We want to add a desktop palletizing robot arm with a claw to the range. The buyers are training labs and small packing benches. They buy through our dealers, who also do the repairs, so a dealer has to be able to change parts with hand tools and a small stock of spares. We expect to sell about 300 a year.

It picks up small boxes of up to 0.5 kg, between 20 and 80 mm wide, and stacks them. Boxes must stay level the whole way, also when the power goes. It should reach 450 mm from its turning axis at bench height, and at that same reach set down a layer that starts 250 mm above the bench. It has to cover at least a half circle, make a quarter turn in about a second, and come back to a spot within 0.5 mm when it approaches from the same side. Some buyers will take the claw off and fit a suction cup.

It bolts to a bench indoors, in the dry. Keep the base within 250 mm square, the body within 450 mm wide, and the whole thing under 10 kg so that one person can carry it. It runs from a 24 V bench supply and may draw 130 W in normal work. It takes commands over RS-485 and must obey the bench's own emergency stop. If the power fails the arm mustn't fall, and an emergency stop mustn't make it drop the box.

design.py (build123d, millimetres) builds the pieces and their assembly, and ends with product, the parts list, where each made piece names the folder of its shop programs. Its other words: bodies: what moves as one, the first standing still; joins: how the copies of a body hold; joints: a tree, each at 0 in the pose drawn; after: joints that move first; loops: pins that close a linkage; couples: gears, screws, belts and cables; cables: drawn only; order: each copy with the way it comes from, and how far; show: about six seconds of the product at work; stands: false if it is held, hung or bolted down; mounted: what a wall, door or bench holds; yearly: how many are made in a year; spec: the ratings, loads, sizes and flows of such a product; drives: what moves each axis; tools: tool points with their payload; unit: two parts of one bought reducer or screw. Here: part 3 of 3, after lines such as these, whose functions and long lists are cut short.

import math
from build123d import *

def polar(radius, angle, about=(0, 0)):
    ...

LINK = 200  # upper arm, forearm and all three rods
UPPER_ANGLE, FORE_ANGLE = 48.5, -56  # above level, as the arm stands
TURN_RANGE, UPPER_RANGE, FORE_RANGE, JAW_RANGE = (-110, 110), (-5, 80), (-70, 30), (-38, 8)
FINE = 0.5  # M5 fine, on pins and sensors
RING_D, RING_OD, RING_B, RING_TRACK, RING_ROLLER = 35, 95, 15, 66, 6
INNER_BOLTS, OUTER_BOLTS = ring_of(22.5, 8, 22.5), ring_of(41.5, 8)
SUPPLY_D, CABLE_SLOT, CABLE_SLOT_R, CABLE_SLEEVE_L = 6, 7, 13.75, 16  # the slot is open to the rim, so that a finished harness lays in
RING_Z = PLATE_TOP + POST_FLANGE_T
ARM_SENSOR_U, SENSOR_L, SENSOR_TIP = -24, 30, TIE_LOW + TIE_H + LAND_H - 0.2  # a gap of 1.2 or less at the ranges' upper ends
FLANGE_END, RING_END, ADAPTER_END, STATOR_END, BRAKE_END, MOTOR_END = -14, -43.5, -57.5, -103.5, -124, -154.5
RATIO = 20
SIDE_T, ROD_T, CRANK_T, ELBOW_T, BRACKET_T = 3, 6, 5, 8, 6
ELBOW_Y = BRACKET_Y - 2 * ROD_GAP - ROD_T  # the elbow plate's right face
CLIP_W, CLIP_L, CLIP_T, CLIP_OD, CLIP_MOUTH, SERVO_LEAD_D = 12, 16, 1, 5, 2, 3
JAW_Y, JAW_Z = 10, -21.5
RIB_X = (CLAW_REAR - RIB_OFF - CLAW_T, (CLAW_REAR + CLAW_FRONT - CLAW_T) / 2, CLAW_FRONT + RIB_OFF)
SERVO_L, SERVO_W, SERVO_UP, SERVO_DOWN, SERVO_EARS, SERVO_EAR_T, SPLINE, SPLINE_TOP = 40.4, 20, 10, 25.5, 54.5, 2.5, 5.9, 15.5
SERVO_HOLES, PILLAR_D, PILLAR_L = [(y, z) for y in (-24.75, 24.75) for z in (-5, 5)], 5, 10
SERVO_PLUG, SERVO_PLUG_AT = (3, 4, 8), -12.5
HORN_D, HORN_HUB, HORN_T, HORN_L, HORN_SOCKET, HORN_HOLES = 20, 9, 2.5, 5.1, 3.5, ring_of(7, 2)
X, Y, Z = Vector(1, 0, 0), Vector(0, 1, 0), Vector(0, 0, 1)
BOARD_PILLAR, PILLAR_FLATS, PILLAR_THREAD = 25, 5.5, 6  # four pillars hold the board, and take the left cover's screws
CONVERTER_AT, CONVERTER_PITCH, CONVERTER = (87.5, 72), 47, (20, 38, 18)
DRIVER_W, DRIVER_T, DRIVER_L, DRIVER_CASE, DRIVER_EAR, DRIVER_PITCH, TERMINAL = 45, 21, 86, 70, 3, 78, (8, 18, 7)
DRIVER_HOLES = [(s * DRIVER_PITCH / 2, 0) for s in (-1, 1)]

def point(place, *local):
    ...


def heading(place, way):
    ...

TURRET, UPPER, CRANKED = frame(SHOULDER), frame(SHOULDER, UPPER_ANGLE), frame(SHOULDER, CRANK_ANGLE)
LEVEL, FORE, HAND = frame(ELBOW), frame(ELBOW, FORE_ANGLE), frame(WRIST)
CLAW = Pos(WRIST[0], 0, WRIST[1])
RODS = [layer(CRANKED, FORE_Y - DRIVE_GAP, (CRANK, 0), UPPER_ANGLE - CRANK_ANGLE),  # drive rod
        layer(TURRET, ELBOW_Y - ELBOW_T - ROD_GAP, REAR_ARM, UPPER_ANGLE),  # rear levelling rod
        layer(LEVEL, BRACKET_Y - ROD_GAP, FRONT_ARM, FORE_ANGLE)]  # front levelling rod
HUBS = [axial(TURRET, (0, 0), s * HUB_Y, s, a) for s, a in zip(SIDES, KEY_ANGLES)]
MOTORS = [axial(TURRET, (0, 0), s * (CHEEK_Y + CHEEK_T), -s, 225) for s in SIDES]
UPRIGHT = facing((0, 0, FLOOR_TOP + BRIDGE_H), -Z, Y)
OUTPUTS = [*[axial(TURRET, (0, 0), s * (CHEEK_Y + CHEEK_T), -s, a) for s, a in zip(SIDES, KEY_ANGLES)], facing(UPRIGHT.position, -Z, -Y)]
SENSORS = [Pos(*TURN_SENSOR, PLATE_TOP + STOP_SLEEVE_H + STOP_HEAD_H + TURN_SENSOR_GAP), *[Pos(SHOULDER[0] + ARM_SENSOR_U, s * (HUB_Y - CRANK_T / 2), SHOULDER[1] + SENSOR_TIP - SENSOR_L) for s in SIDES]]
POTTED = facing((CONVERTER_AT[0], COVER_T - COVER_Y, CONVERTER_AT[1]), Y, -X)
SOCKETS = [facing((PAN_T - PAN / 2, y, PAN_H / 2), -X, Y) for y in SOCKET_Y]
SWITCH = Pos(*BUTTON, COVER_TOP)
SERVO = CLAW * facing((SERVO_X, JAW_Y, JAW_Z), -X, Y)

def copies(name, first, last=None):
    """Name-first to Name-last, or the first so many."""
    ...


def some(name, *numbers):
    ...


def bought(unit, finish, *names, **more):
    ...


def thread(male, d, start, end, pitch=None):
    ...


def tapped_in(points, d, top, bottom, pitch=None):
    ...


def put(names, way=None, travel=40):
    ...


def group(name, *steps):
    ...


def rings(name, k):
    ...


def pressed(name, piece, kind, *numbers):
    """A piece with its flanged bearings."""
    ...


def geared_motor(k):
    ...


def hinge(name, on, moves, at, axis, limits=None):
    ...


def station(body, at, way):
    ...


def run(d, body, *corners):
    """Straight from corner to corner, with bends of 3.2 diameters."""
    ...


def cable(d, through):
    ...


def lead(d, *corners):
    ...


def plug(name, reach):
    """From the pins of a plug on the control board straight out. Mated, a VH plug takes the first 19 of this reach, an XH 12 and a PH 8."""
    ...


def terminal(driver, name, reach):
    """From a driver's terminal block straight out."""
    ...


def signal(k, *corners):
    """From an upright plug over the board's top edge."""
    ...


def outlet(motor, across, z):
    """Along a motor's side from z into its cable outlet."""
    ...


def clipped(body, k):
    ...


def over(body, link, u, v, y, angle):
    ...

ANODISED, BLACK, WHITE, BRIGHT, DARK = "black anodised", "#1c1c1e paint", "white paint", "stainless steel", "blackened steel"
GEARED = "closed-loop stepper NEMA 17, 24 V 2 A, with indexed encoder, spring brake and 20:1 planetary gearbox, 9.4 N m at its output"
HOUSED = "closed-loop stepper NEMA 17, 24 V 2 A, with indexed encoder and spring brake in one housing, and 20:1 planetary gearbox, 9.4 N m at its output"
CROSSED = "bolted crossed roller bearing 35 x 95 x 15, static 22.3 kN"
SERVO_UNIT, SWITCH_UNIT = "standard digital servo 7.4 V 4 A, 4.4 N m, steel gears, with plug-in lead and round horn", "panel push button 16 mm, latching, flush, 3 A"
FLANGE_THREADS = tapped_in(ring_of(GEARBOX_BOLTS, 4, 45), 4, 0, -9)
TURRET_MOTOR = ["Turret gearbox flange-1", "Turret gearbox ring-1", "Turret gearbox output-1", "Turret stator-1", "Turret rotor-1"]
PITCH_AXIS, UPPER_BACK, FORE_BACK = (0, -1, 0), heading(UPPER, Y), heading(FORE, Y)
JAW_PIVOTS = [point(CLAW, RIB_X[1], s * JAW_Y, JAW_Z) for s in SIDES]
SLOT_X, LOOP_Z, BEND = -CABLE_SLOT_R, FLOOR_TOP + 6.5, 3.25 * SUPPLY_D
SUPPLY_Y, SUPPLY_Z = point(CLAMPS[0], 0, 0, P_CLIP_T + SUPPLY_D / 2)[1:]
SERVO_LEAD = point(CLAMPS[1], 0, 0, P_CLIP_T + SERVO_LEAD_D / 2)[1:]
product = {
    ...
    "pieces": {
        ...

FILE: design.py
        **bought(GEARED, BLACK, "Encoder", grams=70),
        **bought(GEARED, BRIGHT, "Rotor", grams=150),
        **bought(HOUSED, BRIGHT, "Turret gearbox flange", grams=100, threads=FLANGE_THREADS),

        **bought(HOUSED, BLACK, "Turret gearbox ring", grams=190),
        **bought(HOUSED, BRIGHT, "Turret gearbox output", grams=90),
        **bought(HOUSED, BLACK, "Turret stator", grams=530),
        **bought(HOUSED, BRIGHT, "Turret rotor", grams=150),
        **bought("parallel key DIN6885 A 3 x 3 x 16, steel C45", "steel", "Key", grams=1.08),
        **bought(CROSSED, "steel", "Turret outer ring", material="bearing steel 100Cr6", grams=371),
        **bought(CROSSED, "steel", "Turret inner ring", material="bearing steel 100Cr6", grams=249, threads=tapped_in(INNER_BOLTS, 4, 0, RING_B)),
        **bought("flanged ball bearing F6802ZZ 15 x 24 x 5", "steel", "Shoulder outer ring", "Shoulder inner ring", material="bearing steel 100Cr6", grams=4),
        **bought("flanged ball bearing F606ZZ 6 x 17 x 6", "steel", "Drive outer ring", "Drive inner ring", material="bearing steel 100Cr6", grams=3.3),
        **bought("flanged ball bearing F686ZZ 6 x 13 x 5", "steel", "Pivot outer ring", "Pivot inner ring", material="bearing steel 100Cr6", grams=1.5),
        **bought("shim ring 6 x 10 x 0.5", "steel", "Thin shim", grams=0.2),
        **bought("shim ring 6 x 8 x 1", "steel", "Thick shim", grams=0.17),
        **bought("large washer ISO7093 M3", DARK, "Elbow washer", grams=0.35),
        **bought("large washer ISO7093 M3", BRIGHT, "Wrist washer", grams=0.35),
        **bought("ISO4762 M5x8", DARK, "Plate screw"),
        **bought("ISO4017 M6x12", DARK, "Stop screw"),
        **bought("steel spacer M6 x 6, plain, outside 12", DARK, "Stop sleeve", grams=3.9),
        **bought("rubber tube 6 x 10, 90 Shore A, cut 14 long", "black rubber", "Stop buffer", material="rubber", grams=0.8),
        **bought("ISO4762 M4x25", DARK, "Bridge screw"),
        **bought("ISO4762 M4x20", DARK, "Post screw", "Anchor screw"),
        **bought("ISO4762 M4x16", DARK, "Ring screw", "Cheek screw"),
        **bought("ISO4762 M4x12", DARK, "Cheek bar screw"),
        **bought("ISO4762 M4x10", DARK, "Gearbox screw"),
        **bought("ISO4762 M3x12", BRIGHT, "Hub screw"),
        **bought("ISO4762 M3x10", BRIGHT, "Bar screw"),
        **bought("ISO10642 M3x12", DARK, "Drive arm screw", "Bracket screw"),
        **bought("ISO7380 M4x10", BRIGHT, "Floor screw"),
        **bought("ISO7380 M4x8", BRIGHT, "Carrier screw", "Clamp screw"),
        **bought("ISO7380 M3x8", BRIGHT, "Nose screw", "Claw screw", "Converter screw"),
        **bought("ISO7380 M3x6", BRIGHT, "Pin screw", "Panel screw", "Driver screw", "Standoff screw", "Pillar screw", "Spline screw"),
        **bought("ISO7380 M3x4", BRIGHT, "Link cover screw", "Horn screw"),
        **bought("ISO4026 M4x6", BRIGHT, "Set screw"),
        **bought("ISO4026 M3x4", DARK, "Post set screw"),
        **bought("hardened dowel pin 6 m6 x 24, steel, ISO 8734", "steel", "Stop pin", material="bearing steel 100Cr6", grams=5.3),
        **bought("hardened dowel pin 5 m6 x 12, steel, ISO 8734", "steel", "Fold stop", material="bearing steel 100Cr6", grams=1.8),
        **bought("ISO2338 4x16", "steel", "Cheek dowel"),
        **bought("ISO2338 3x20", "steel", "Anchor dowel"),
        **bought("ISO2338 3x10", "steel", "Cheek bar dowel", "Hub dowel"),
        **bought("STUD M3x12", BRIGHT, "Pivot stud"),
        **bought("ISO7089 M3", BRIGHT, "Pivot washer"),
        **bought("ISO10511 M3", BRIGHT, "Pivot nut"),
        **bought("ISO4032 M3", BRIGHT, "Converter nut"),
        **bought("ISO4035 M5x0.5", BRIGHT, "Sensor nut", "Pin nut"),
        **bought("ISO4032 M2.5", BRIGHT, "Jaw nut"),
        **bought("ROD M2.5x56", BRIGHT, "Jaw rod"),
        **bought("CLINCH M3", BRIGHT, "Clinch nut"),
        **bought("CLINCH M4", BRIGHT, "Clamp nut"),
        **bought("STANDOFF M3x8", BRIGHT, "Standoff"),
        **bought("male-female hexagon standoff M3 x 25 + 6, 5.5 across flats, brass", "brass", "Board pillar", material="brass", grams=5.57,
                 threads=[thread(True, 3, (0, 0, -0.75), (0, 0, -PILLAR_THREAD)), *tapped_in([(0, 0)], 3, BOARD_PILLAR, BOARD_PILLAR - PILLAR_THREAD)]),
        **bought("round standoff M3 x 10, female-female, brass", "brass", "Servo pillar", grams=1.1, threads=tapped_in([(0, 0)], 3, 0, PILLAR_L)),
        **bought("nylon P-clip 6 mm, 10 wide, M4, black", "black plastic", "Supply clamp", material="PA6", grams=0.6),
        **bought("nylon P-clip 3 mm, 10 wide, M4, black", "black plastic", "Servo lead clamp", material="PA6", grams=0.5),
        **bought("self-adhesive snap-in cable clip 3 mm", "white plastic", "Cable clip", material="PA6", grams=0.55),
        **bought("adhesive-lined heat-shrink sleeve 6 x 0.5, cut 16 long", "black plastic", "Cable sleeve", material="PVC", grams=0.2),
        **bought(SERVO_UNIT, "black plastic", "Servo case", grams=72),
        **bought(SERVO_UNIT, "steel", "Servo output", grams=1.5, threads=tapped_in([(0, 0)], 3, SPLINE_TOP, SERVO_UP)),
        **bought(SERVO_UNIT, "aluminium", "Servo horn", grams=2.2, threads=tapped_in(HORN_HOLES, 3, 0, -HORN_T)),
        **bought("closed-loop stepper driver 24 V 3 A, step, direction and enable, with alarm and index outputs", "black paint", "Driver", grams=110, threads=tapped_in(DRIVER_HOLES, 3, 0, DRIVER_EAR)),
        **bought("potted step-down converter 24 V to 7.4 V 5 A", "black plastic", "Converter", grams=28),
        **bought("inductive proximity sensor M5 x 0.5 x 30, 24 V NPN, 1.5 mm", BRIGHT, "Home sensor", grams=3, threads=[thread(True, 5, (0, 0, 0), (0, 0, SENSOR_L), FINE)]),
        **bought(SWITCH_UNIT, BRIGHT, "Stop switch", grams=13.7, threads=[thread(True, 16, (0, 0, 0), (0, 0, -15), 1)]),
        **bought(SWITCH_UNIT, BRIGHT, "Stop button", grams=2.3),
        **bought("thin nut M16 x 1", BRIGHT, "Switch nut", grams=2.4, threads=tapped_in([(0, 0)], 16, 0, 3, 1)),
        **bought("circular panel socket GX12, 4 pins, keyed, 5 A a pin", BRIGHT, "Socket", grams=6, threads=[thread(True, 12, (0, 0, 0), (0, 0, 9.5), 1)]),
        **bought("circular panel socket GX12, 6 pins, keyed, 3 A a pin", BRIGHT, "Signal socket", grams=6, threads=[thread(True, 12, (0, 0, 0), (0, 0, 9.5), 1)]),
        **bought("thin nut M12 x 1", BRIGHT, "Socket nut", grams=1, threads=tapped_in([(0, 0)], 12, 0, 2, 1)),
    },
    "bodies": {
        "base": ["Base pan-1", "Base plate-1", *copies("Plate screw", 4), *copies("Stop sleeve", 2), *copies("Stop screw", 2), "Socket-1", "Signal socket-1", *copies("Socket nut", 2),
                 "Turret post-1", "Cable sleeve-1", *copies("Post screw", 8), "Turret inner ring-1", "Turret gearbox output-1", "Key-3", "Post set screw-1"],
        "turret": ["Turret outer ring-1", *copies("Ring screw", 8), "Turret floor-1", "Stop pin-1", "Stop buffer-1", "Motor bridge-1", *copies("Bridge screw", 4), "Turret gearbox flange-1",
                   "Turret gearbox ring-1", "Turret stator-1", "Left cheek-1", "Right cheek-1", *copies("Cheek screw", 4), *copies("Cheek dowel", 2), "Cheek bar-1", "Anchor-1",
                   *copies("Anchor screw", 2), *copies("Cheek bar screw", 2), *copies("Anchor dowel", 2), *copies("Cheek bar dowel", 2), *copies("Gearbox flange", 2), *copies("Gearbox ring", 2),
                   *copies("Stator", 2), *copies("Brake", 2), *copies("Encoder", 2), *copies("Gearbox screw", 12), *copies("Home sensor", 3), *copies("Sensor nut", 3), "Thick shim-1", "Short rod pin-1",
                   "Pivot inner ring-1", "Left cover-1", "Right cover-1", *copies("Nose screw", 4), *copies("Clinch nut", 4), "Rear panel-1", *copies("Panel screw", 8),
                   *copies("Floor screw", 2), *copies("Driver", 3), "Driver carrier-1", *copies("Driver screw", 2), "Board carrier-1", *copies("Carrier screw", 4), "Control board-1",
                   *copies("Standoff", 6), *copies("Board pillar", 4), *copies("Standoff screw", 6), "Supply clamp-1", "Servo lead clamp-1", *copies("Clamp nut", 2), *copies("Clamp screw", 2),
                   "Converter-1", *copies("Converter screw", 2), *copies("Converter nut", 2), "Stop switch-1", "Switch nut-1"],
        "upper arm": ["Left upper side-1", "Right upper side-1", "Drive bar-1", *copies("Upper bar", 3), *copies("Bar screw", 16), "Upper cover-1", *copies("Link cover screw", 4),
                      *copies("Cable clip", 3), "Drive arm-1", *copies("Drive arm screw", 2), *copies("Fold stop", 2), "Drive hub-1", *copies("Hub dowel", 2), *copies("Hub screw", 4),
                      "Gearbox output-1", "Key-1", "Set screw-1", *copies("Shoulder outer ring", 2), "Shoulder inner ring-1", "Elbow pin-1", "Elbow washer-1", "Pin screw-1",
                      *copies("Thin shim", 3, 4), "Left spacer-1", "Right spacer-1", *copies("Drive inner ring", 3, 4), *copies("Pivot inner ring", 5, 6)],
        "crank": ["Crank-1", "Fold stop-3", "Drive hub-2", *copies("Hub dowel", 3, 4), *copies("Hub screw", 5, 8), "Gearbox output-2", "Key-2", "Set screw-2", "Shoulder inner ring-2",
                  "Crank pin-1", "Thin shim-1", "Drive inner ring-1", "Pin nut-1"],
        "drive rod": ["Drive rod-1", *copies("Drive outer ring", 2)],
        "rear rod": ["Rod-1", *copies("Pivot outer ring", 2)],
        "front rod": ["Rod-2", *copies("Pivot outer ring", 3, 4)],
        "elbow plate": ["Elbow plate-1", *copies("Pivot outer ring", 5, 6), *copies("Long rod pin", 2), *copies("Thick shim", 2, 3), *copies("Pivot inner ring", 2, 3)],
        "forearm": ["Left forearm side-1", "Right forearm side-1", *copies("Forearm bar", 4), *copies("Bar screw", 17, 32), "Forearm cover-1", *copies("Link cover screw", 5, 8),
                    *copies("Cable clip", 4, 6), *copies("Drive outer ring", 3, 4), "Tail pin-1", "Thin shim-2", "Drive inner ring-2", "Pin nut-2", *copies("Pivot inner ring", 7, 8),
                    "Wrist pin-1", "Wrist washer-1", "Pin screw-2", *copies("Thick shim", 5, 8)],
        "wrist": ["Left bracket-1", "Right bracket-1", "Tool plate-1", *copies("Bracket screw", 4), *copies("Pivot outer ring", 7, 8), "Tie pin-1", "Wrist spacer-1", "Thick shim-4",
                  "Pivot inner ring-4", "Claw frame-1", *copies("Claw screw", 2), "Servo case-1", *copies("Servo pillar", 4), *copies("Pillar screw", 8), *copies("Pivot stud", 3),
                  *copies("Pivot bush", 3), *copies("Pivot washer", 3), *copies("Pivot nut", 3)],
        "left jaw": ["Rear rib-1", "Middle rib-1", "Left gear rib-1", *copies("Jaw rod", 2), *some("Claw sleeve", 1, 2, 5, 6), *some("Jaw nut", 1, 2, 5, 6)],
        "right jaw": ["Horn rib-1", "Middle rib-2", "Right gear rib-1", *copies("Jaw rod", 3, 4), *some("Claw sleeve", 3, 4, 7, 8), *some("Jaw nut", 3, 4, 7, 8),
                      "Servo output-1", "Servo horn-1", "Spline screw-1", *copies("Horn screw", 2)],
        "turret rotor": ["Turret rotor-1"],
        "shoulder rotor": ["Rotor-1"],
        "crank rotor": ["Rotor-2"],
        "button": ["Stop button-1"],
    },
    "joins": [
        *[[f"Pivot outer ring-{k}", seat, "press"] for k, seat in enumerate([*some("Rod", 1, 1, 2, 2), *some("Elbow plate", 1, 1), "Left bracket-1", "Right bracket-1"], 1)],
        *[[f"Drive outer ring-{k}", seat, "press"] for k, seat in enumerate([*some("Drive rod", 1, 1), "Left forearm side-1", "Right forearm side-1"], 1)],
        ["Shoulder outer ring-1", "Left upper side-1", "press"], ["Shoulder outer ring-2", "Right upper side-1", "press"],
        ["Crank pin-1", "Crank-1", "press"], ["Tail pin-1", "Right forearm side-1", "press"], ["Wrist pin-1", "Right forearm side-1", "press"],
        *[[f"Thick shim-{k}", f"{seat}-1", "glue"] for k, seat in enumerate(["Anchor", "Elbow plate", "Elbow plate", "Right bracket"], 1)],
        ["Cable sleeve-1", "Turret post-1", "glue"], ["Stop buffer-1", "Stop pin-1", "glue"],
        *[[pin, "Turret floor-1", "press"] for pin in ["Stop pin-1", *copies("Cheek dowel", 2)]],
        *[[pin, "Left cheek-1", "press"] for pin in copies("Anchor dowel", 2)],
        *[[pin, "Right cheek-1", "press"] for pin in copies("Cheek bar dowel", 2)],
        *[[pin, hub, "press"] for pin, hub in zip(copies("Hub dowel", 4), some("Drive hub", 1, 1, 2, 2))],
        *[[pin, arm, "press"] for pin, arm in zip(copies("Fold stop", 3), [*some("Drive arm", 1, 1), "Crank-1"])],
        *[[insert, "Board carrier-1", "press"] for insert in copies("Standoff", 6) + copies("Clamp nut", 2)],
        *[[nut, cover, "press"] for nut, cover in zip(copies("Clinch nut", 4), some("Left cover", 1, 1) + some("Right cover", 1, 1))],
        *[[stud, "Claw frame-1", "press"] for stud in copies("Pivot stud", 3)],
        *[[f"Cable clip-{k}", f"{face}-1", "glue"] for k, face in enumerate(["Left upper side", "Upper cover", "Left upper side", "Left forearm side", "Forearm cover", "Forearm cover"], 1)],
    ],
    # The controller also keeps the angle between the links within FOLD_RANGE, backed by the fold stops, and the claw above the desk; each range stands here on its own
    "joints": [
        hinge("turret", "base", "turret", (0, 0, RING_Z + RING_B / 2), (0, 0, 1), TURN_RANGE),
        {**hinge("shoulder", "turret", "upper arm", point(TURRET, 0, 0, 0), PITCH_AXIS, [a - UPPER_ANGLE for a in UPPER_RANGE]),
         "after": {"forearm drive": 46}},  # the claw is raised first, to clear the desk at full reach
        hinge("forearm drive", "turret", "crank", point(HUBS[1], 0, 0, 0), PITCH_AXIS, [a - FORE_ANGLE for a in FORE_RANGE]),
        hinge("elbow", "upper arm", "forearm", point(LEVEL, 0, 0, 0), PITCH_AXIS),
        hinge("elbow plate", "upper arm", "elbow plate", point(LEVEL, 0, 0, ELBOW_T / 2 - ELBOW_Y), PITCH_AXIS),
        hinge("wrist", "forearm", "wrist", point(HAND, 0, 0, 0), PITCH_AXIS),
        *[hinge(rod, on, rod, point(place, 0, 0, ROD_T / 2), PITCH_AXIS) for rod, on, place in zip(("drive rod", "rear rod", "front rod"), ("crank", "turret", "elbow plate"), RODS)],
        hinge("claw", "wrist", "right jaw", JAW_PIVOTS[1], (1, 0, 0), JAW_RANGE),
        hinge("left jaw", "wrist", "left jaw", JAW_PIVOTS[0], (1, 0, 0)),
        hinge("turret rotor", "turret", "turret rotor", point(UPRIGHT, 0, 0, ADAPTER_END), (0, 0, 1)),
        *[hinge(rotor, "turret", rotor, point(motor, 0, 0, ADAPTER_END), PITCH_AXIS) for rotor, motor in zip(("shoulder rotor", "crank rotor"), MOTORS)],
        {"name": "stop button", "type": "slide", "on": "turret", "moves": "button", "at": point(SWITCH, 0, 0, 0), "axis": [0, 0, -1], "range": [0, 2.5]},
    ],
    "loops": [{"between": pair, "at": point(place, LINK, 0, ROD_T / 2), "axis": list(PITCH_AXIS)}
              for pair, place in zip((["drive rod", "forearm"], ["rear rod", "elbow plate"], ["front rod", "wrist"]), RODS)],
    "couples": [
        {"follows": "turret rotor", "drive": "turret", "ratio": -RATIO, "between": ["Turret rotor-1", "Turret gearbox output-1"], "unit": True},
        {"follows": "shoulder rotor", "drive": "shoulder", "ratio": RATIO, "between": ["Rotor-1", "Gearbox output-1"], "unit": True},
        {"follows": "crank rotor", "drive": "forearm drive", "ratio": RATIO, "between": ["Rotor-2", "Gearbox output-2"], "unit": True},
        {"follows": "left jaw", "drive": "claw", "ratio": -1, "between": ["Left gear rib-1", "Right gear rib-1"]},
    ],
    "drives": [  # 0.5 N m x 20 x 0.94 at standstill, three quarters of it at 400 rpm; each brake holds 0.4 N m x 20
        {"joint": "turret", "by": ["Turret stator-1", "Turret rotor-1"], "rated": 7, "peak": 9.4, "speed": 120, "brake": True},
        {"joint": "shoulder", "by": ["Stator-1", "Rotor-1"], "rated": 7, "peak": 9.4, "speed": 120, "brake": True},
        {"joint": "forearm drive", "by": ["Stator-2", "Rotor-2"], "rated": 7, "peak": 9.4, "speed": 120, "brake": True},
        {"joint": "claw", "by": ["Servo case-1", "Servo output-1"], "rated": 1.4, "peak": 4.4, "speed": 300},  # a third of stall in steady use
    ],
    "tools": [{"on": "Tool plate-1", "at": point(CLAW, RIB_X[1], 0, -60), "payload_kg": 0.5}],
    #   24 V 0.7 A, on a resettable fuse: home sensors, the stop loop with the relays' coils, the brakes' hand release, and the 5 V 0.15 A step-down module for the logic.
    #   24 V 1.4 A, on a resettable fuse ahead of the relays: the converter, whose 7.4 V 4 A go by way of the board to the claw servo. So the claw keeps its grip through a stop.
    #   24 V motor rail, 3.6 A, behind two monitored relays of 8 A in series, with a precharge resistor across the second: drivers 1 to 3.
    #   24 V 0.45 A, behind the first relay, a resettable fuse and a pole of its own in the second: the three brakes.
    # Stop loop: out through the signal socket to the desk's emergency stop and guard switches, back, through the button on the hood (plug "stop") and to both relay coils.
    #   Broken anywhere, it cuts the drivers and the brakes' feed; the turret then stops within 10 degrees. The first relay holds itself, so nothing restarts before the host's reset.
    # Signal socket: RS-485 pair, ground, stop loop out and back, and the line of a hold-to-run button that frees the brakes while the drivers are dead.
    # Turret, upper arm and forearm motors (2 A a phase) and their encoders: a motor and an encoder cable each from drivers 1, 2 and 3;
    #   each driver has a power cable and a signal cable (step, direction, enable, alarm, index, ground) from the board.
    # Brakes (24 V 0.15 A each, on when dead): plugs "brake 1" to "brake 3", switched by the board's MOSFET.
    # Home sensors: plugs "home 1" to "home 3". A sensor only picks the motor's turn; the zero is the next index pulse, good to 0.005 degrees at the joint.
    # Claw servo: plug "servo", along the clips, with a plug at the servo too. There is no fan.
    # Supply and servo cable each have a bight under the hood, for the turret's and the shoulder's range, and a clamp between it and their plug; a shrunk sleeve holds the supply cable in the post.
    # Converter and button hang on the covers by one plug each. Their leads are cut 150 longer, so that a cover can be laid aside; they are drawn by the short way
    "cables": [
        cable(SUPPLY_D, [*run(SUPPLY_D, "base", point(SOCKETS[0], 0, 0, -10), (SLOT_X, 0, 7), (SLOT_X, 0, LOOP_Z - BEND)),
                         *run(SUPPLY_D, "turret", (SLOT_X, BEND - 1, LOOP_Z), (SLOT_X, 2 * BEND, LOOP_Z), (SLOT_X + 2 * BEND, 2 * BEND, LOOP_Z), (SLOT_X + 2 * BEND, SUPPLY_Y, LOOP_Z),
                              (SLOT_X, SUPPLY_Y, LOOP_Z), (SLOT_X, SUPPLY_Y, SUPPLY_Z), (60, SUPPLY_Y, SUPPLY_Z), *plug("supply", 38.5)[::-1])]),
        cable(3, run(3, "base", *[point(SOCKETS[k], 0, 0, z) for k, z in ((1, -10), (1, -20), (0, -20), (0, -10))])),  # the signal cores, from the end of that cable's sheath
        lead(3.5, *plug("power 1", 31), *terminal(1, "power", 13.5)[::-1]),
        lead(3.5, *plug("power 2", 31), *terminal(2, "power", 13.5)[::-1]),
        lead(3.5, *plug("power 3", 31), (-27, -22, 170.5), (-35.4, 45, 170.5), *terminal(3, "power", 11.4)[::-1]),
        signal(1),
        signal(2),
        signal(3, (-24, -26, 165.5), (-24, 38, 165.5)),
        lead(3.5, *terminal(1, "motor", 12), (5, 27, 169), *outlet(UPRIGHT, 5, -110)),
        lead(3.5, *terminal(1, "encoder", 16), *outlet(UPRIGHT, -5, -99)),
        lead(3.5, *terminal(2, "motor", 12), (-27, -27, 169), (-27, -27, 115), *outlet(MOTORS[0], -6, -9)),
        lead(3.5, *terminal(2, "encoder", 12), (-19, -27, 169), (-19, -27, 123), *outlet(MOTORS[0], 6, -8)),
        lead(3.5, *terminal(3, "motor", 11.4), (-35.4, 40, 76), *outlet(MOTORS[1], -6, -7)),
        lead(3.5, *terminal(3, "encoder", 11.4), (-35.4, 30, 74), *outlet(MOTORS[1], 6, -9)),
        lead(2.5, *plug("brake 1", 25), (26, -28, 172), (26, 25, 172), *outlet(UPRIGHT, 0, -98)),
        lead(2.5, *plug("brake 2", 20), *outlet(MOTORS[0], 0, -26)),
        lead(2.5, *plug("brake 3", 17), (46, -46, 139), (31, -30, 139), (31, 50, 124), *outlet(MOTORS[1], 0, -16)),
        lead(2, *plug("home 1", 15), *[point(SENSORS[0], 0, 0, SENSOR_L + up) for up in (91, 0)]),
        lead(2, *plug("home 2", 15), (54, -62, 56), (54, -6, 79), *[point(SENSORS[1], 0, 0, down) for down in (-12, 0)]),
        lead(2, *plug("home 3", 18), (50, -62, 53), (50, 6, 82), *[point(SENSORS[2], 0, 0, down) for down in (-9, 0)]),
        lead(2.5, *plug("stop", 21), (47, -46, 148), (26, -27, 131), (26, 25, 131), *[point(SWITCH, 0, 0, down) for down in (-45, -33)]),
        lead(3, *plug("converter", 30), *[point(POTTED, CONVERTER[0] / 2 + out, 8, CONVERTER[2] / 2) for out in (14, 0)]),
        cable(SERVO_LEAD_D, [*run(SERVO_LEAD_D, "turret", *plug("servo", 29), (50.5, *SERVO_LEAD), (-22, *SERVO_LEAD), (-22, -33, 156), (26, -31, 157), (34, -29.5, 165)),
                             *clipped("upper arm", 1), *clipped("upper arm", 2), over("upper arm", UPPER, 145, 44, -30, -8), *clipped("upper arm", 3), over("upper arm", UPPER, 214, 35, -31, -42),
                             over("upper arm", UPPER, 235, 2, -31, -68), *clipped("forearm", 4), over("forearm", FORE, 52, 45, -25.5, 3), *clipped("forearm", 5),
                             over("forearm", FORE, 140, 56, -26, 5), *clipped("forearm", 6),
                             *[station("forearm", point(CLAW, 45 - k, *polar(9.5, 180 + 90 * k, (-22, 27))), (-0.08, *polar(1, 270 + 90 * k))) for k in range(5)],  # a turn of slack, which the wrist's range needs
                             *run(SERVO_LEAD_D, "wrist", point(CLAW, 43, -34, -2), *[point(SERVO, -JAW_Y - SERVO_L / 2 - SERVO_PLUG[0] - out, 0, SERVO_PLUG_AT) for out in (11, 0)])]),
    ],
    # Screws, pins and plain nuts go in with medium threadlocker.
    "order": [
        put("Turret floor-1"),
        put(["Turret outer ring-1", "Turret inner ring-1"], -Z, 20),
        put([*copies("Ring screw", 8), "Stop pin-1", *copies("Cheek dowel", 2)], -Z),
        put("Stop buffer-1", -Z, 20),
        put("Home sensor-1", Z),
        put("Sensor nut-1", Z, 20),
        group("shoulder unit",  # comes off the floor again as one, by four screws
              put("Left cheek-1"),
              put(geared_motor(1), -Y),
              put([*copies("Gearbox screw", 4), *copies("Anchor dowel", 2)], Y, 25),
              put("Key-1", heading(OUTPUTS[0], X), 10),
              group("arm",
                    put("Right upper side-1"),
                    put(rings("Shoulder", 2), -Y, 10),
                    put("Elbow pin-1", Y, 60),
                    put("Thin shim-4", -Y, 60),
                    group("forearm linkage",
                          put("Right forearm side-1"),
                          put(rings("Drive", 4), -Y, 10),
                          put(["Tail pin-1", "Wrist pin-1"], Y, 50),
                          put("Thin shim-2", -Y, 15),
                          pressed("drive rod", "Drive rod-1", "Drive", 1, 2), put("@drive rod", -Y, 15),
                          put("Pin nut-2", -Y, 10),
                          group("crank", put("Drive hub-2"), put(copies("Hub dowel", 3, 4), -Y, 10), put("Crank-1", -Y, 10),
                                put([*copies("Hub screw", 5, 8), "Crank pin-1", "Fold stop-3"], -Y, 20), put("Thin shim-1", Y, 15)),
                          put("@crank", -Y, 25),
                          put("Pin nut-1", Y, 10)),
                    put("@forearm linkage", -Y, 70),
                    put(["Right spacer-1", "Thick shim-7"], -Y, 60),
                    put("Thick shim-8", -Y, 50),
                    group("right bracket", put("Right bracket-1"), put(rings("Pivot", 8), Y, 10), put(["Tool plate-1", "Thick shim-4"], -Y), put(copies("Bracket screw", 3, 4), Y, 15)),
                    put("@right bracket", -Y, 50),
                    group("drive arm", put("Drive hub-1"), put(copies("Hub dowel", 2), Y, 10), put("Drive arm-1", Y, 10), put([*copies("Hub screw", 4), *copies("Fold stop", 2)], Y, 15),
                          put("Drive bar-1", UPPER_BACK, 10), put(copies("Drive arm screw", 2), UPPER_BACK, 15)),
                    put(["@drive arm"], -Y, 60),
                    put([*copies("Upper bar", 3), *copies("Forearm bar", 4)], -Y, 60),
                    put([*copies("Bar screw", 9, 16), *copies("Bar screw", 25, 32)], Y, 15),  # the drive bar's two are only run in for now
                    group("levelling linkage",
                          put("Elbow plate-1"),
                          put(rings("Pivot", 6) + ["Thick shim-3"], Y, 10),
                          put(rings("Pivot", 5) + ["Thick shim-2"], -Y, 10),
                          pressed("front rod", "Rod-2", "Pivot", 3, 4), put("@front rod", Y, 15),
                          put("Long rod pin-2", Y, 20),
                          pressed("rear rod", "Rod-1", "Pivot", 1, 2), put("@rear rod", -Y, 15),
                          put("Long rod pin-1", -Y, 20),
                          group("anchor", put("Anchor-1"), put("Thick shim-1", Y, 10)), put("@anchor", -Y, 15),
                          put("Short rod pin-1", Y, 20)),
                    put("@levelling linkage", -Y, 50),
                    put(["Left spacer-1", "Wrist spacer-1"], -Y, 30),
                    pressed("left bracket", "Left bracket-1", "Pivot", 7), put("@left bracket", -Y, 20),
                    put(["Tie pin-1", *copies("Bracket screw", 2), "Thick shim-6"], -Y),
                    put("Thick shim-5", -Y, 10),
                    pressed("left forearm", "Left forearm side-1", "Drive", 3), put("@left forearm", -Y, 20),
                    put([*copies("Bar screw", 17, 24), "Wrist washer-1", "Thin shim-3"], -Y, 15),
                    group("left upper", put("Left upper side-1"), put(rings("Shoulder", 1), Y, 10)), put("@left upper", -Y, 15),
                    put("Elbow washer-1", -Y, 15),
                    put(copies("Pin screw", 2), -Y, 10)),
              put("@arm", Y, 60),
              group("cheek bar", put("Cheek bar-1"), put(copies("Home sensor", 2, 3), -Z, 35), put(copies("Sensor nut", 2, 3), -Z, 10)),
              put("@cheek bar", Y, 60),
              put(copies("Anchor screw", 2), -Y, 30),
              group("right drive", put("Right cheek-1"), put(geared_motor(2), Y), put([*copies("Gearbox screw", 5, 8), *copies("Cheek bar dowel", 2)], -Y, 25), put("Key-2", heading(OUTPUTS[1], X), 10)),
              put("@right drive", Y),
              put(copies("Cheek bar screw", 2), Y, 20),
              put(copies("Bar screw", 8), -Y, 15),  # left plate and drive bar are tightened only now, when the two shafts have brought the shoulder's bearings into line
              put("Set screw-1", heading(HUBS[0], X), 12),
              put("Set screw-2", heading(HUBS[1], X), 12)),
        put("@shoulder unit", Z),
        put(copies("Cheek screw", 4), -Z, 25),
        group("base", put("Base pan-1"), put("Base plate-1", Z, 10), put(copies("Plate screw", 4), -Z, 15), put(copies("Stop sleeve", 2), Z, 10), put(copies("Stop screw", 2), Z, 15),
              put(["Socket-1", "Signal socket-1"], X, 15), put(copies("Socket nut", 2), -X, 10),
              group("post", put("Turret post-1"), put("Cable sleeve-1", -X, 20)), put("@post", Z, 10)),  # the harness comes up through the plate's bore, and lays into the post from the side
        put("@base", -Z, 50),
        put(copies("Post screw", 8), -Z, 30),
        group("turret drive", put("Motor bridge-1"), put(TURRET_MOTOR, Z), put(copies("Gearbox screw", 9, 12), -Z, 25), put("Key-3", -Y, 10)),
        put("@turret drive", Z),
        put(copies("Bridge screw", 4), Z, 30),
        put("Post set screw-1", -Y, 12),
        group("board carrier", put("Board carrier-1"), put(copies("Standoff", 6), Y, 10), put(copies("Clamp nut", 2), -Y, 5), put(["Supply clamp-1", "Servo lead clamp-1"], Y, 10),
              put(copies("Clamp screw", 2), Y, 10), put("Control board-1", -Y, 10), put([*copies("Board pillar", 4), *copies("Standoff screw", 5, 6)], -Y, 10)),
        put("@board carrier", Z, 130),
        group("driver carrier", put("Driver carrier-1"), put("Driver-3", -Y, 10), put(copies("Driver screw", 2), Y, 10)),
        put("@driver carrier", Z, 60),
        put(copies("Carrier screw", 4), Z, 10),
        group("rear panel", put("Rear panel-1"), put(copies("Driver", 2), X, 10), put(copies("Panel screw", 5, 8), -X, 10)),
        put("@rear panel", -X, 70),
        put(copies("Floor screw", 2), -X, 12),  # the robot is now wired and tried, with every plug in reach
        group("left cover", put("Left cover-1"), put(copies("Clinch nut", 2), X, 5), put("Converter-1", Y, 10), put(copies("Converter screw", 2), -Y, 10), put(copies("Converter nut", 2), Y, 10)),
        put("@left cover", -Y, 170),
        group("right cover", put("Right cover-1"), put(copies("Clinch nut", 3, 4), X, 5), put(["Stop switch-1", "Stop button-1"], Z), put("Switch nut-1", -Z)),
        put("@right cover", Y, 170),
        put(copies("Nose screw", 4), X, 10),
        put(copies("Panel screw", 4), -X, 12),
        put(copies("Standoff screw", 4), -Y, 10),
        put("Upper cover-1", UPPER_BACK, 20),
        put("Forearm cover-1", FORE_BACK, 20),
        put([*some("Link cover screw", 1, 2, 5, 6), *copies("Cable clip", 6)], -Y, 10),
        put(some("Link cover screw", 3, 4, 7, 8), Y, 10),
        group("claw",
              put("Claw frame-1"),
              put("Pivot stud-1", X, 14),
              put(copies("Pivot stud", 2, 3), -X, 14),
              group("servo", put(["Servo case-1", "Servo output-1"]), put(copies("Servo pillar", 4), -X, 10), put(copies("Pillar screw", 4), X, 10)),
              put("@servo", -Z),
              put([*copies("Pillar screw", 5, 8), "Servo horn-1", "Pivot bush-1"], -X, 12),
              put(copies("Pivot bush", 2, 3), X, 12),
              put(["Rear rib-1", "Horn rib-1"], -X, 12),
              put(["Pivot washer-1", *copies("Horn screw", 2), "Spline screw-1"], -X, 12),
              put("Pivot nut-1", -X, 10),
              # each rod has its rear nut locked on first; with the claw on its back, the rods stand upright and take sleeves and ribs one by one
              *[step for k in range(1, 5) for step in (group(f"jaw bolt {k}", put(f"Jaw rod-{k}"), put(f"Jaw nut-{k}", -X, 10)), put(f"@jaw bolt {k}", -X, 60))],
              put(copies("Claw sleeve", 4), X, 60),
              put(copies("Middle rib", 2), X),
              put(copies("Claw sleeve", 5, 8), X),
              put("Left gear rib-1", X, 12),
              put("Right gear rib-1", X, 12),
              put([*copies("Jaw nut", 5, 8), *copies("Pivot washer", 2, 3)], X, 12),
              put(copies("Pivot nut", 2, 3), X, 10)),
        put("@claw", X, 50),
        put(copies("Claw screw", 2), Z, 12),
    ],
    "show": [
        {"move": {"turret": -55, "shoulder": -8, "forearm drive": 2, "claw": 8}, "seconds": 1.2},
        {"move": {"claw": -22}, "seconds": 0.5},
        {"move": {"shoulder": 18, "forearm drive": 42}, "seconds": 1},
        {"move": {"turret": 60}, "seconds": 1.3},
        {"move": {"shoulder": -22, "forearm drive": 20}, "seconds": 1},
        {"move": {"claw": 4}, "seconds": 0.4},
        {"move": {"turret": 0, "shoulder": 0, "forearm drive": 0, "claw": 0}, "seconds": 1.2},
    ],
    "stands": False,
    "mounted": ["Base pan-1"],
    "spec": {"grams": 7800, "volts": 24, "watts": 130},
}
